We build machine frames and guards from aluminium profile, and brackets keep being added after the frames are closed.
We need a slot nut with an M6 thread that a fitter can put in through the slot's mouth, anywhere along the profile.

1. **Volume:** 500,000 a year.
2. **Profile:** slot 8, type I8. The mouth is 8.2 mm wide, the lips are 4.5 mm thick and the floor lies 12.25 mm below the profile's face. Under the lips the slot is 20 mm wide; its walls then run in at 45 degrees to a flat floor. The aluminium yields at about 200 MPa. Our drawing doesn't give the floor's width, so tell us the narrowest floor that the nut needs.
3. **Fitting:** the nut goes in and comes out through the mouth with the frame closed. Fingers should do it with no more than 10 N, with a hex key as the only help.
4. **Staying put:** in an upright slot it stays where it was set, before the screw goes in and after it comes out. It must resist at least 0.3 N along the slot, yet slide under one finger at no more than 3 N.
5. **Clamping:** it takes a class 8.8 screw tightened to 10 N m, which pulls about 9 kN. The nut must not yield, and must not turn with the screw.
6. **Screw length:** our screws vary, so the tip must be free to pass beyond the nut.
7. **Room:** no more than 25 mm along the slot, with the screw's axis no more than 8 mm from one end, for brackets close to a profile's end.
8. **Handling:** it arrives as one unit that can't come apart in the bag or the hand, with no sharp edges.
9. **Surroundings:** indoors, sometimes damp, never oiled. It must not rust in normal use.

# The design

Heights are measured from the nut's face nearest the slot's mouth, unless stated otherwise.

**Getting 9 kN through an 8.2 mm mouth**

1. **The room.** Between lips and floor there is 12.25 − 4.5 = 7.75 mm. The nut must pass an 8.2 mm opening, then reach well under both lips. The heaviest load is the screw's 9 kN. The nut's own 10 g weighs only 0.1 N.

2. **Roll it in.** A plain bar slid in from the profile's end is strong, but a closed frame rules it out. A nut that drops straight in and makes a quarter turn is at most 8.2 mm wide, which leaves 1.1 mm of steel on each side of an M6 thread. Undoing the screw also tends to turn it back into line with the mouth, where it can fall out. I choose a long nut that is tipped about its long axis and rolled in, one edge first. It keeps its full length under the lips.

3. **Width 13.4 mm, height 7.6 mm.** The height is below the mouth's 8.2 mm, so the tipped nut can pass. The width gives each lip about 2.3 mm of flat shoulder. Over 21.6 mm of length the mean pressure is 9000 / (2 × 2.3 × 21.6) = 91 MPa. A nut 10 mm wide with the same tip radius would have 0.6 mm per lip and 347 MPa, far above the aluminium's yield.

4. **Flanks in two facets.** A rectangular section of this size would need a slot floor 11.4 mm wide just to sit in place, because the walls close in at 45 degrees. So the flanks lean in from the shoulders to a flat crest about 1.7 mm wide. A single straight flank would be only 3.3 mm from the centre plane at a height of 5 mm, almost in the thread. A soft knee there, 8.2 mm across, leaves 1.1 mm of steel beside the thread.

5. **A low guide step.** A step 7.9 mm wide and 0.85 mm high sits in the mouth with 0.3 mm of play. It stops the nut from turning as the screw runs in, but only while it stays in the mouth. A higher step would add to the section that has to roll through, where there is little to spare.

**Thread at one end, ball at the other**

6. **A through thread, 6.8 mm from one end.** Through, so that the screw's tip can pass; near one end, for brackets in corners. The flanks cut into the thread's upper turns, so about 5.8 mm is complete all round. Taking three quarters of the cylinder as thread, the shear is 9000 / (0.75 × π × 6 × 5.8) = 110 MPa. A 6.3 mm countersink leads the screw in. At the crest a 7.5 mm one clears the tap's exit.

7. **Bending across the thread.** Each lip carries 4.5 kN, about 3.5 mm outboard of where its half of the thread pulls. The steel from the near end to the ball's pocket, less the thread, is 8 mm long. Less both countersinks it is 6.7 mm high. That gives 4500 × 3.5 / (8 × 6.7² / 6), about 260 MPa. Cold-drawn C45 yields at 500 MPa.

8. **A sprung ball to hold the nut.** The crest stands 1.0 mm short of the slot's floor, and something must bridge that gap and press the shoulders under the lips. A leaf spring on the crest could do it. But the tipped nut has at most 0.6 mm to spare in the mouth, and a 0.3 mm leaf uses half of that even when pressed flat. A ball can sink flush.

9. **Ball 5 mm, standing 1.7 mm proud.** The slot presses it in by 0.7 mm. Its centre lies 0.8 mm below the crest, so steel can close over it: a gap of 4.74 mm holds a 5 mm ball. A 4 mm ball standing equally proud would be held by less than 0.05 mm on its diameter.

10. **The spring.** Stainless 301 wire of 0.45 mm, 4.8 mm outside, 2.5 active coils, 5.5 mm free. Its rate is 70,000 × 0.45⁴ / (8 × 4.35³ × 2.5) = 1.74 N/mm. It is squeezed by 1.06 mm at rest, 1.76 mm in the slot and 2.76 mm with the ball flush, which gives 1.9, 3.1 and 4.8 N.

11. **The pocket.** It is 5.1 mm across, a stock drill size that gives the ball 0.1 mm of play, and 6.8 mm deep with a flat floor. With the ball flush the spring is 2.74 mm long, and its coils close at about 2.5 mm. A pocket 0.4 mm shallower would close them before the ball is flush. The floor left beneath is 0.8 mm thick.

12. **Staked, with no cap.** A sleeve or cap would be one more piece and one more fit. Instead a ring-edged punch dents the crest 0.25 mm deep on a 6 mm circle and moves two lips of steel over the ball. Only the crest, fore and aft of the ball, stands above the ball's centre, so the lips form only there.

**Making 500,000 a year**

- **Body:** C45 bar, cold drawn to the section. The year's nuts take over 11 km of bar, which justifies shaped dies and leaves the step and flanks as drawn. This asks for one constant, solid section with rounded corners.
- **Pockets:** drilled along a stick of bar in one clamping, before the nuts are parted off. The flat crest starts the drill.
- **Thread:** drilled, countersunk and tapped in one jig. A pin in the pocket keeps the nut the right way round.
- **Edges and finish:** tumbled, which rounds the cut ends to about 0.2 mm, then barrel zinc plated, about 8 microns, and passivated. The steel stays unhardened so that it can be staked.
- **Spring:** coiled cold with closed ends.
- **Bought:** the 5 mm ball, in hardened stainless steel 420.

**Closing the nut over its ball**

1. Set the plated, dry body in a nest, crest upward.
2. Drop in the spring. Its free end lies 1.3 mm below the crest.
3. Lay the ball on it. The pocket's mouth already centres the ball.
4. Press the ball down with the hollow punch and stake the crest.
5. Press and release the ball, check how far it projects, and gauge the thread.

**Check against the brief**

- **Volume:** the processes suit 500,000 a year; capacity is to be tested.
- **Slot fit:** met once seated, with 0.3 mm of play in the mouth and the ball pressed in by 0.7 mm.
- **Narrowest floor:** about 7.5 mm, an estimate to be tested; the taller step and any steel added beside the thread, as asked for below, may raise it. At 8 mm the nut has slightly under 0.1 mm to spare as it rolls. With a narrower floor it has to be slid in from the profile's end, which a closed frame rules out. This stays open until you have measured your floor; if it is too narrow, the shoulders or flanks must be redrawn.
- **Fitting and removal by hand, 10 N:** to be tested. Pressing the ball flush takes 4.8 N. A straight push may stall with the nut steeply tipped; a hex key in the thread then turns it the rest of the way.
- **Holding, 0.3 to 3 N:** to be tested. With friction of 0.15, the shoulders alone give 3.1 × 0.15 = 0.46 N. With 0.3 at shoulders and ball, the total is 1.9 N.
- **9 kN without yielding:** missed by a rough sum, and to be tested. Bending across the thread gives about 260 MPa against 500 MPa, but the nut also bends along its length, where only the steel on each side of the thread carries it. If the lips' pressure rises evenly towards the near end, about 9000 N mm bends those two sides, whose section modulus is about 17 mm³ at the step's face and 12 mm³ at their edge towards the crest. That gives some 530 and 750 MPa, both past the yield. Before release this must be worked out in full, and steel added beside the thread or a stronger grade chosen. The lips have little margin. The screw pulls near one end, so the pressure there is about twice the mean, close to the aluminium's yield. Marks on the lips are to be tested. If they are deep, the thread must move inward, up to the 8 mm allowed, which adds to the bending along the nut.
- **Not turning with the screw:** missed if the driver is pushed hard. About 4.8 × 16.6 / 6.8 = 12 N sinks the whole nut by 1.0 mm, past its 0.85 mm step, and it can then skew. Screws must be started lightly. Before release, the step must be made taller than the nut can sink, and the nut shown to roll in with it. That may call for a wider floor, as the lips can spare no shoulder width. The model still has the 0.85 mm step.
- **Screw tip free to pass:** met, up to the slot's floor, 1.0 mm beyond the crest. Longer screws hit the floor and can't clamp. We still have to ask you whether all your screws reach less than 12.25 mm below the profile's face.
- **Room:** met, at 22 mm long with the axis 6.8 mm from one end.
- **One unit:** met by size, as the staked gap is 0.26 mm smaller than the ball. The lips' strength is to be tested.
- **No sharp edges:** to be tested after tumbling.
- **Rust:** to be tested. Staking follows plating, so the coat may crack at the two dents.

design.py (build123d, millimetres) builds the pieces and their assembly, and ends with product, the parts list, where each made piece names the folder of its shop programs. Its other words: bodies: what moves as one, the first standing still; joints: a tree, each at 0 in the pose drawn; holds_by: the pair that keeps a setting, or hand, or load; stops: copies that meet at the end of a range; springs: their two ends; order: each copy with the way it comes from, and how far; show: about six seconds of the product at work; set: formed after fitting; part_of: the larger machine; yearly: how many are made in a year; spec: the ratings, loads, sizes and flows of such a product.

FILE: design.py
"""Roll-in T-slot nut with guide step and spring ball, M6, for profile slot I8."""
from math import sqrt

from build123d import *


# Drawn section; the step's face is z = 0
LENGTH = 22
WIDTH = 13.4
HEIGHT = 7.6
STEP_W = 7.9  # slides in the 8.2 mouth of slot I8
STEP_H = 0.85
STEP_R = 0.3
ROOT_R = 0.1  # clears the edge of the slot's lip
TIP_R = 0.3
FLANK_ANGLE = 60  # at the shoulder's tip
KNEE_W = 8.2  # the knee is the soft edge between a flank's two facets
KNEE_Z = 5
KNEE_R = 1
UPPER_FACET_R = 60
CREST_W = 2
CREST_R = 0.5
END_R = 0.2  # tumbled edges of the cut ends

# Thread ISO metric M6 x 1, through
THREAD_D = 6
THREAD_PITCH = 1
THREAD_FROM_END = 6.8
THREAD_X = LENGTH / 2 - THREAD_FROM_END
SINK_ANGLE = 90
CREST_SINK_D = 7.5
STEP_SINK_D = 6.3  # lead-in for the screw

# Ball and pocket
BALL_D = 5
BALL_PROUD = 1.7
BALL_FROM_END = 5.4
BALL_X = BALL_FROM_END - LENGTH / 2
BALL_Z = HEIGHT + BALL_PROUD - BALL_D / 2
POCKET_D = 5.1  # stock drill, leaves the ball its play
POCKET_DEPTH = 6.8  # flat floor
FLOOR_Z = HEIGHT - POCKET_DEPTH

# Stakes: a ring punch dents the crest and pushes two lips onto the ball
DENT_CIRCLE = 6
DENT_W = 0.5
DENT_DEPTH = 0.25
LIP_H = 0.6
LIP_R = sqrt((BALL_D / 2) ** 2 - (HEIGHT - BALL_Z) ** 2)

# Spring; the ball nests in its top coil
SPRING_WIRE = 0.45
SPRING_D = 4.8
SPRING_COILS = 2.5  # active
SPRING_FREE = 5.5  # ends under the pocket's rim, so that the pocket centres the loose ball
SPRING_BORE = SPRING_D - 2 * SPRING_WIRE
SPRING_TOP = BALL_Z - sqrt(BALL_D**2 - SPRING_BORE**2) / 2
SPRING_FITTED = SPRING_TOP - FLOOR_Z

SCREW_PULL = 9000  # newtons, from a class 8.8 screw at 10 N m
BODY_MATERIAL = "steel C45"  # cold drawn, yield 500 MPa; left unhardened for staking
SPRING_MATERIAL = "stainless spring steel 301"


def bar_section():
    """The cold-drawn section: guide step, shoulders, two-facet flanks and crest."""
    with BuildSketch() as section:
        with BuildLine():
            base = Polyline((0, 0), (STEP_W / 2, 0), (STEP_W / 2, STEP_H), (WIDTH / 2 - TIP_R, STEP_H))
            tip = JernArc(base @ 1, (1, 0), TIP_R, 180 - FLANK_ANGLE)
            lower = TangentArc(tip @ 1, (KNEE_W / 2, KNEE_Z), tangent=tip % 1)
            upper = RadiusArc(lower @ 1, (CREST_W / 2, HEIGHT), -UPPER_FACET_R)
            Line(upper @ 1, (0, HEIGHT))
            mirror(about=Plane.YZ)
        make_face()
        for width, z, radius in [(STEP_W, 0, STEP_R), (STEP_W, STEP_H, ROOT_R),
                                 (KNEE_W, KNEE_Z, KNEE_R), (CREST_W, HEIGHT, CREST_R)]:
            fillet([section.vertices().sort_by_distance((y, z))[0] for y in (-width / 2, width / 2)], radius)
    return section.sketch


def make_body(staked=True):
    """The nut's body, as staked or as it comes to the assembly bench."""
    with BuildPart() as body:
        with BuildSketch(Plane.YZ):
            add(bar_section())
        extrude(amount=LENGTH / 2, both=True)
        fillet(body.faces().filter_by(Axis.X).edges(), END_R)

        # Thread, countersunk at both mouths
        with Locations((THREAD_X, 0, HEIGHT)):
            CounterSinkHole(THREAD_D / 2, CREST_SINK_D / 2, counter_sink_angle=SINK_ANGLE)
        with Locations(Location((THREAD_X, 0, 0), (180, 0, 0))):
            CounterSinkHole(THREAD_D / 2, STEP_SINK_D / 2, counter_sink_angle=SINK_ANGLE)

        # Ball pocket; staking dents the crest and narrows the mouth
        mouth_r = LIP_R if staked else POCKET_D / 2
        with BuildSketch(Plane.XZ.shift_origin((BALL_X, 0, HEIGHT))):
            Polygon((0, 0), (0, -POCKET_DEPTH), (POCKET_D / 2, -POCKET_DEPTH),
                    (POCKET_D / 2, -LIP_H), (mouth_r, 0), align=None)
            if staked:
                with Locations((DENT_CIRCLE / 2, 0)):
                    Polygon((-DENT_W / 2, 0), (0, -DENT_DEPTH), (DENT_W / 2, 0), align=None)
        revolve(axis=Axis((BALL_X, 0, 0), (0, 0, 1)), mode=Mode.SUBTRACT)
    return body.part


def make_spring():
    with BuildPart() as spring:
        with BuildSketch():
            Circle(SPRING_D / 2)
            Circle(SPRING_BORE / 2, mode=Mode.SUBTRACT)
        extrude(amount=SPRING_FITTED)
    return spring.part


def make_ball():
    with BuildPart() as ball:
        Sphere(BALL_D / 2)
    return ball.part


if __name__ == "__main__":
    assembly = Compound(children=[
        Location((0, 0, 0)) * make_body(),  # Body-1
        Location((BALL_X, 0, FLOOR_Z)) * make_spring(),  # Spring-1
        Location((BALL_X, 0, BALL_Z)) * make_ball(),  # Ball-1
    ])

product = {
    "name": "Roll-in T-slot nut with spring ball, M6, slot 8",
    "yearly": 500000,
    "pieces": {
        "Body": {"folder": "body", "material": BODY_MATERIAL, "finish": "zinc steel", "set": True,
                 "threads": [{"male": False, "d": THREAD_D, "pitch": THREAD_PITCH,
                              "from": [THREAD_X, 0, 0], "to": [THREAD_X, 0, HEIGHT]}]},
        "Spring": {"folder": "spring", "material": SPRING_MATERIAL, "finish": "stainless steel"},
        "Ball": {"bought": f"BALL {BALL_D}", "material": "stainless steel 420", "finish": "polished stainless steel"},
    },
    "bodies": {"nut": ["Body-1", "Spring-1"], "ball": ["Ball-1"]},
    # The profile pushes the ball in, and ends the stroke when it meets the crest; the spring returns the ball.
    # The ball also rolls, and a pin could push it 0.3 further until the coils close, which they bear
    "joints": [{"name": "press", "type": "slide", "on": "nut", "moves": "ball",
                "at": [BALL_X, 0, BALL_Z], "axis": [0, 0, -1], "range": [0, BALL_PROUD], "holds_by": "load"}],
    "stops": [{"joint": "press", "at": 0, "between": ["Ball-1", "Body-1"]}],
    "springs": [{"copy": "Spring-1", "from": ["nut", [BALL_X, 0, FLOOR_Z]], "to": ["ball", [BALL_X, 0, SPRING_TOP]]}],
    # The body is staked last, while the punch holds the ball down on the spring
    "order": [
        {"put": ["Body-1"]},
        {"put": ["Spring-1"], "from": [0, 0, 1], "travel": 10},
        {"put": ["Ball-1"], "from": [0, 0, 1], "travel": 10},
    ],
    "show": [
        {"move": {"press": BALL_PROUD}, "seconds": 1.5},
        {"move": {"press": 0}, "seconds": 1.5},
        {"move": {"press": BALL_PROUD}, "seconds": 1.5},
        {"move": {"press": 0}, "seconds": 1.5},
    ],
    "part_of": "aluminium profile frame",
    "spec": {
        "size": [LENGTH, WIDTH, HEIGHT + BALL_PROUD],
        "grams": 10,
        # A nut of this width rolls in where the slot's floor is 7.5 wide or more; elsewhere it slides in from the end
        "mates": [["Body-1", "slot nut I8"], ["Body-1", "M6"]],
        "loads": [{"on": "Body-1", "newtons": SCREW_PULL, "way": [0, 0, -1], "at": [THREAD_X, 0, HEIGHT / 2]}],
    },
}
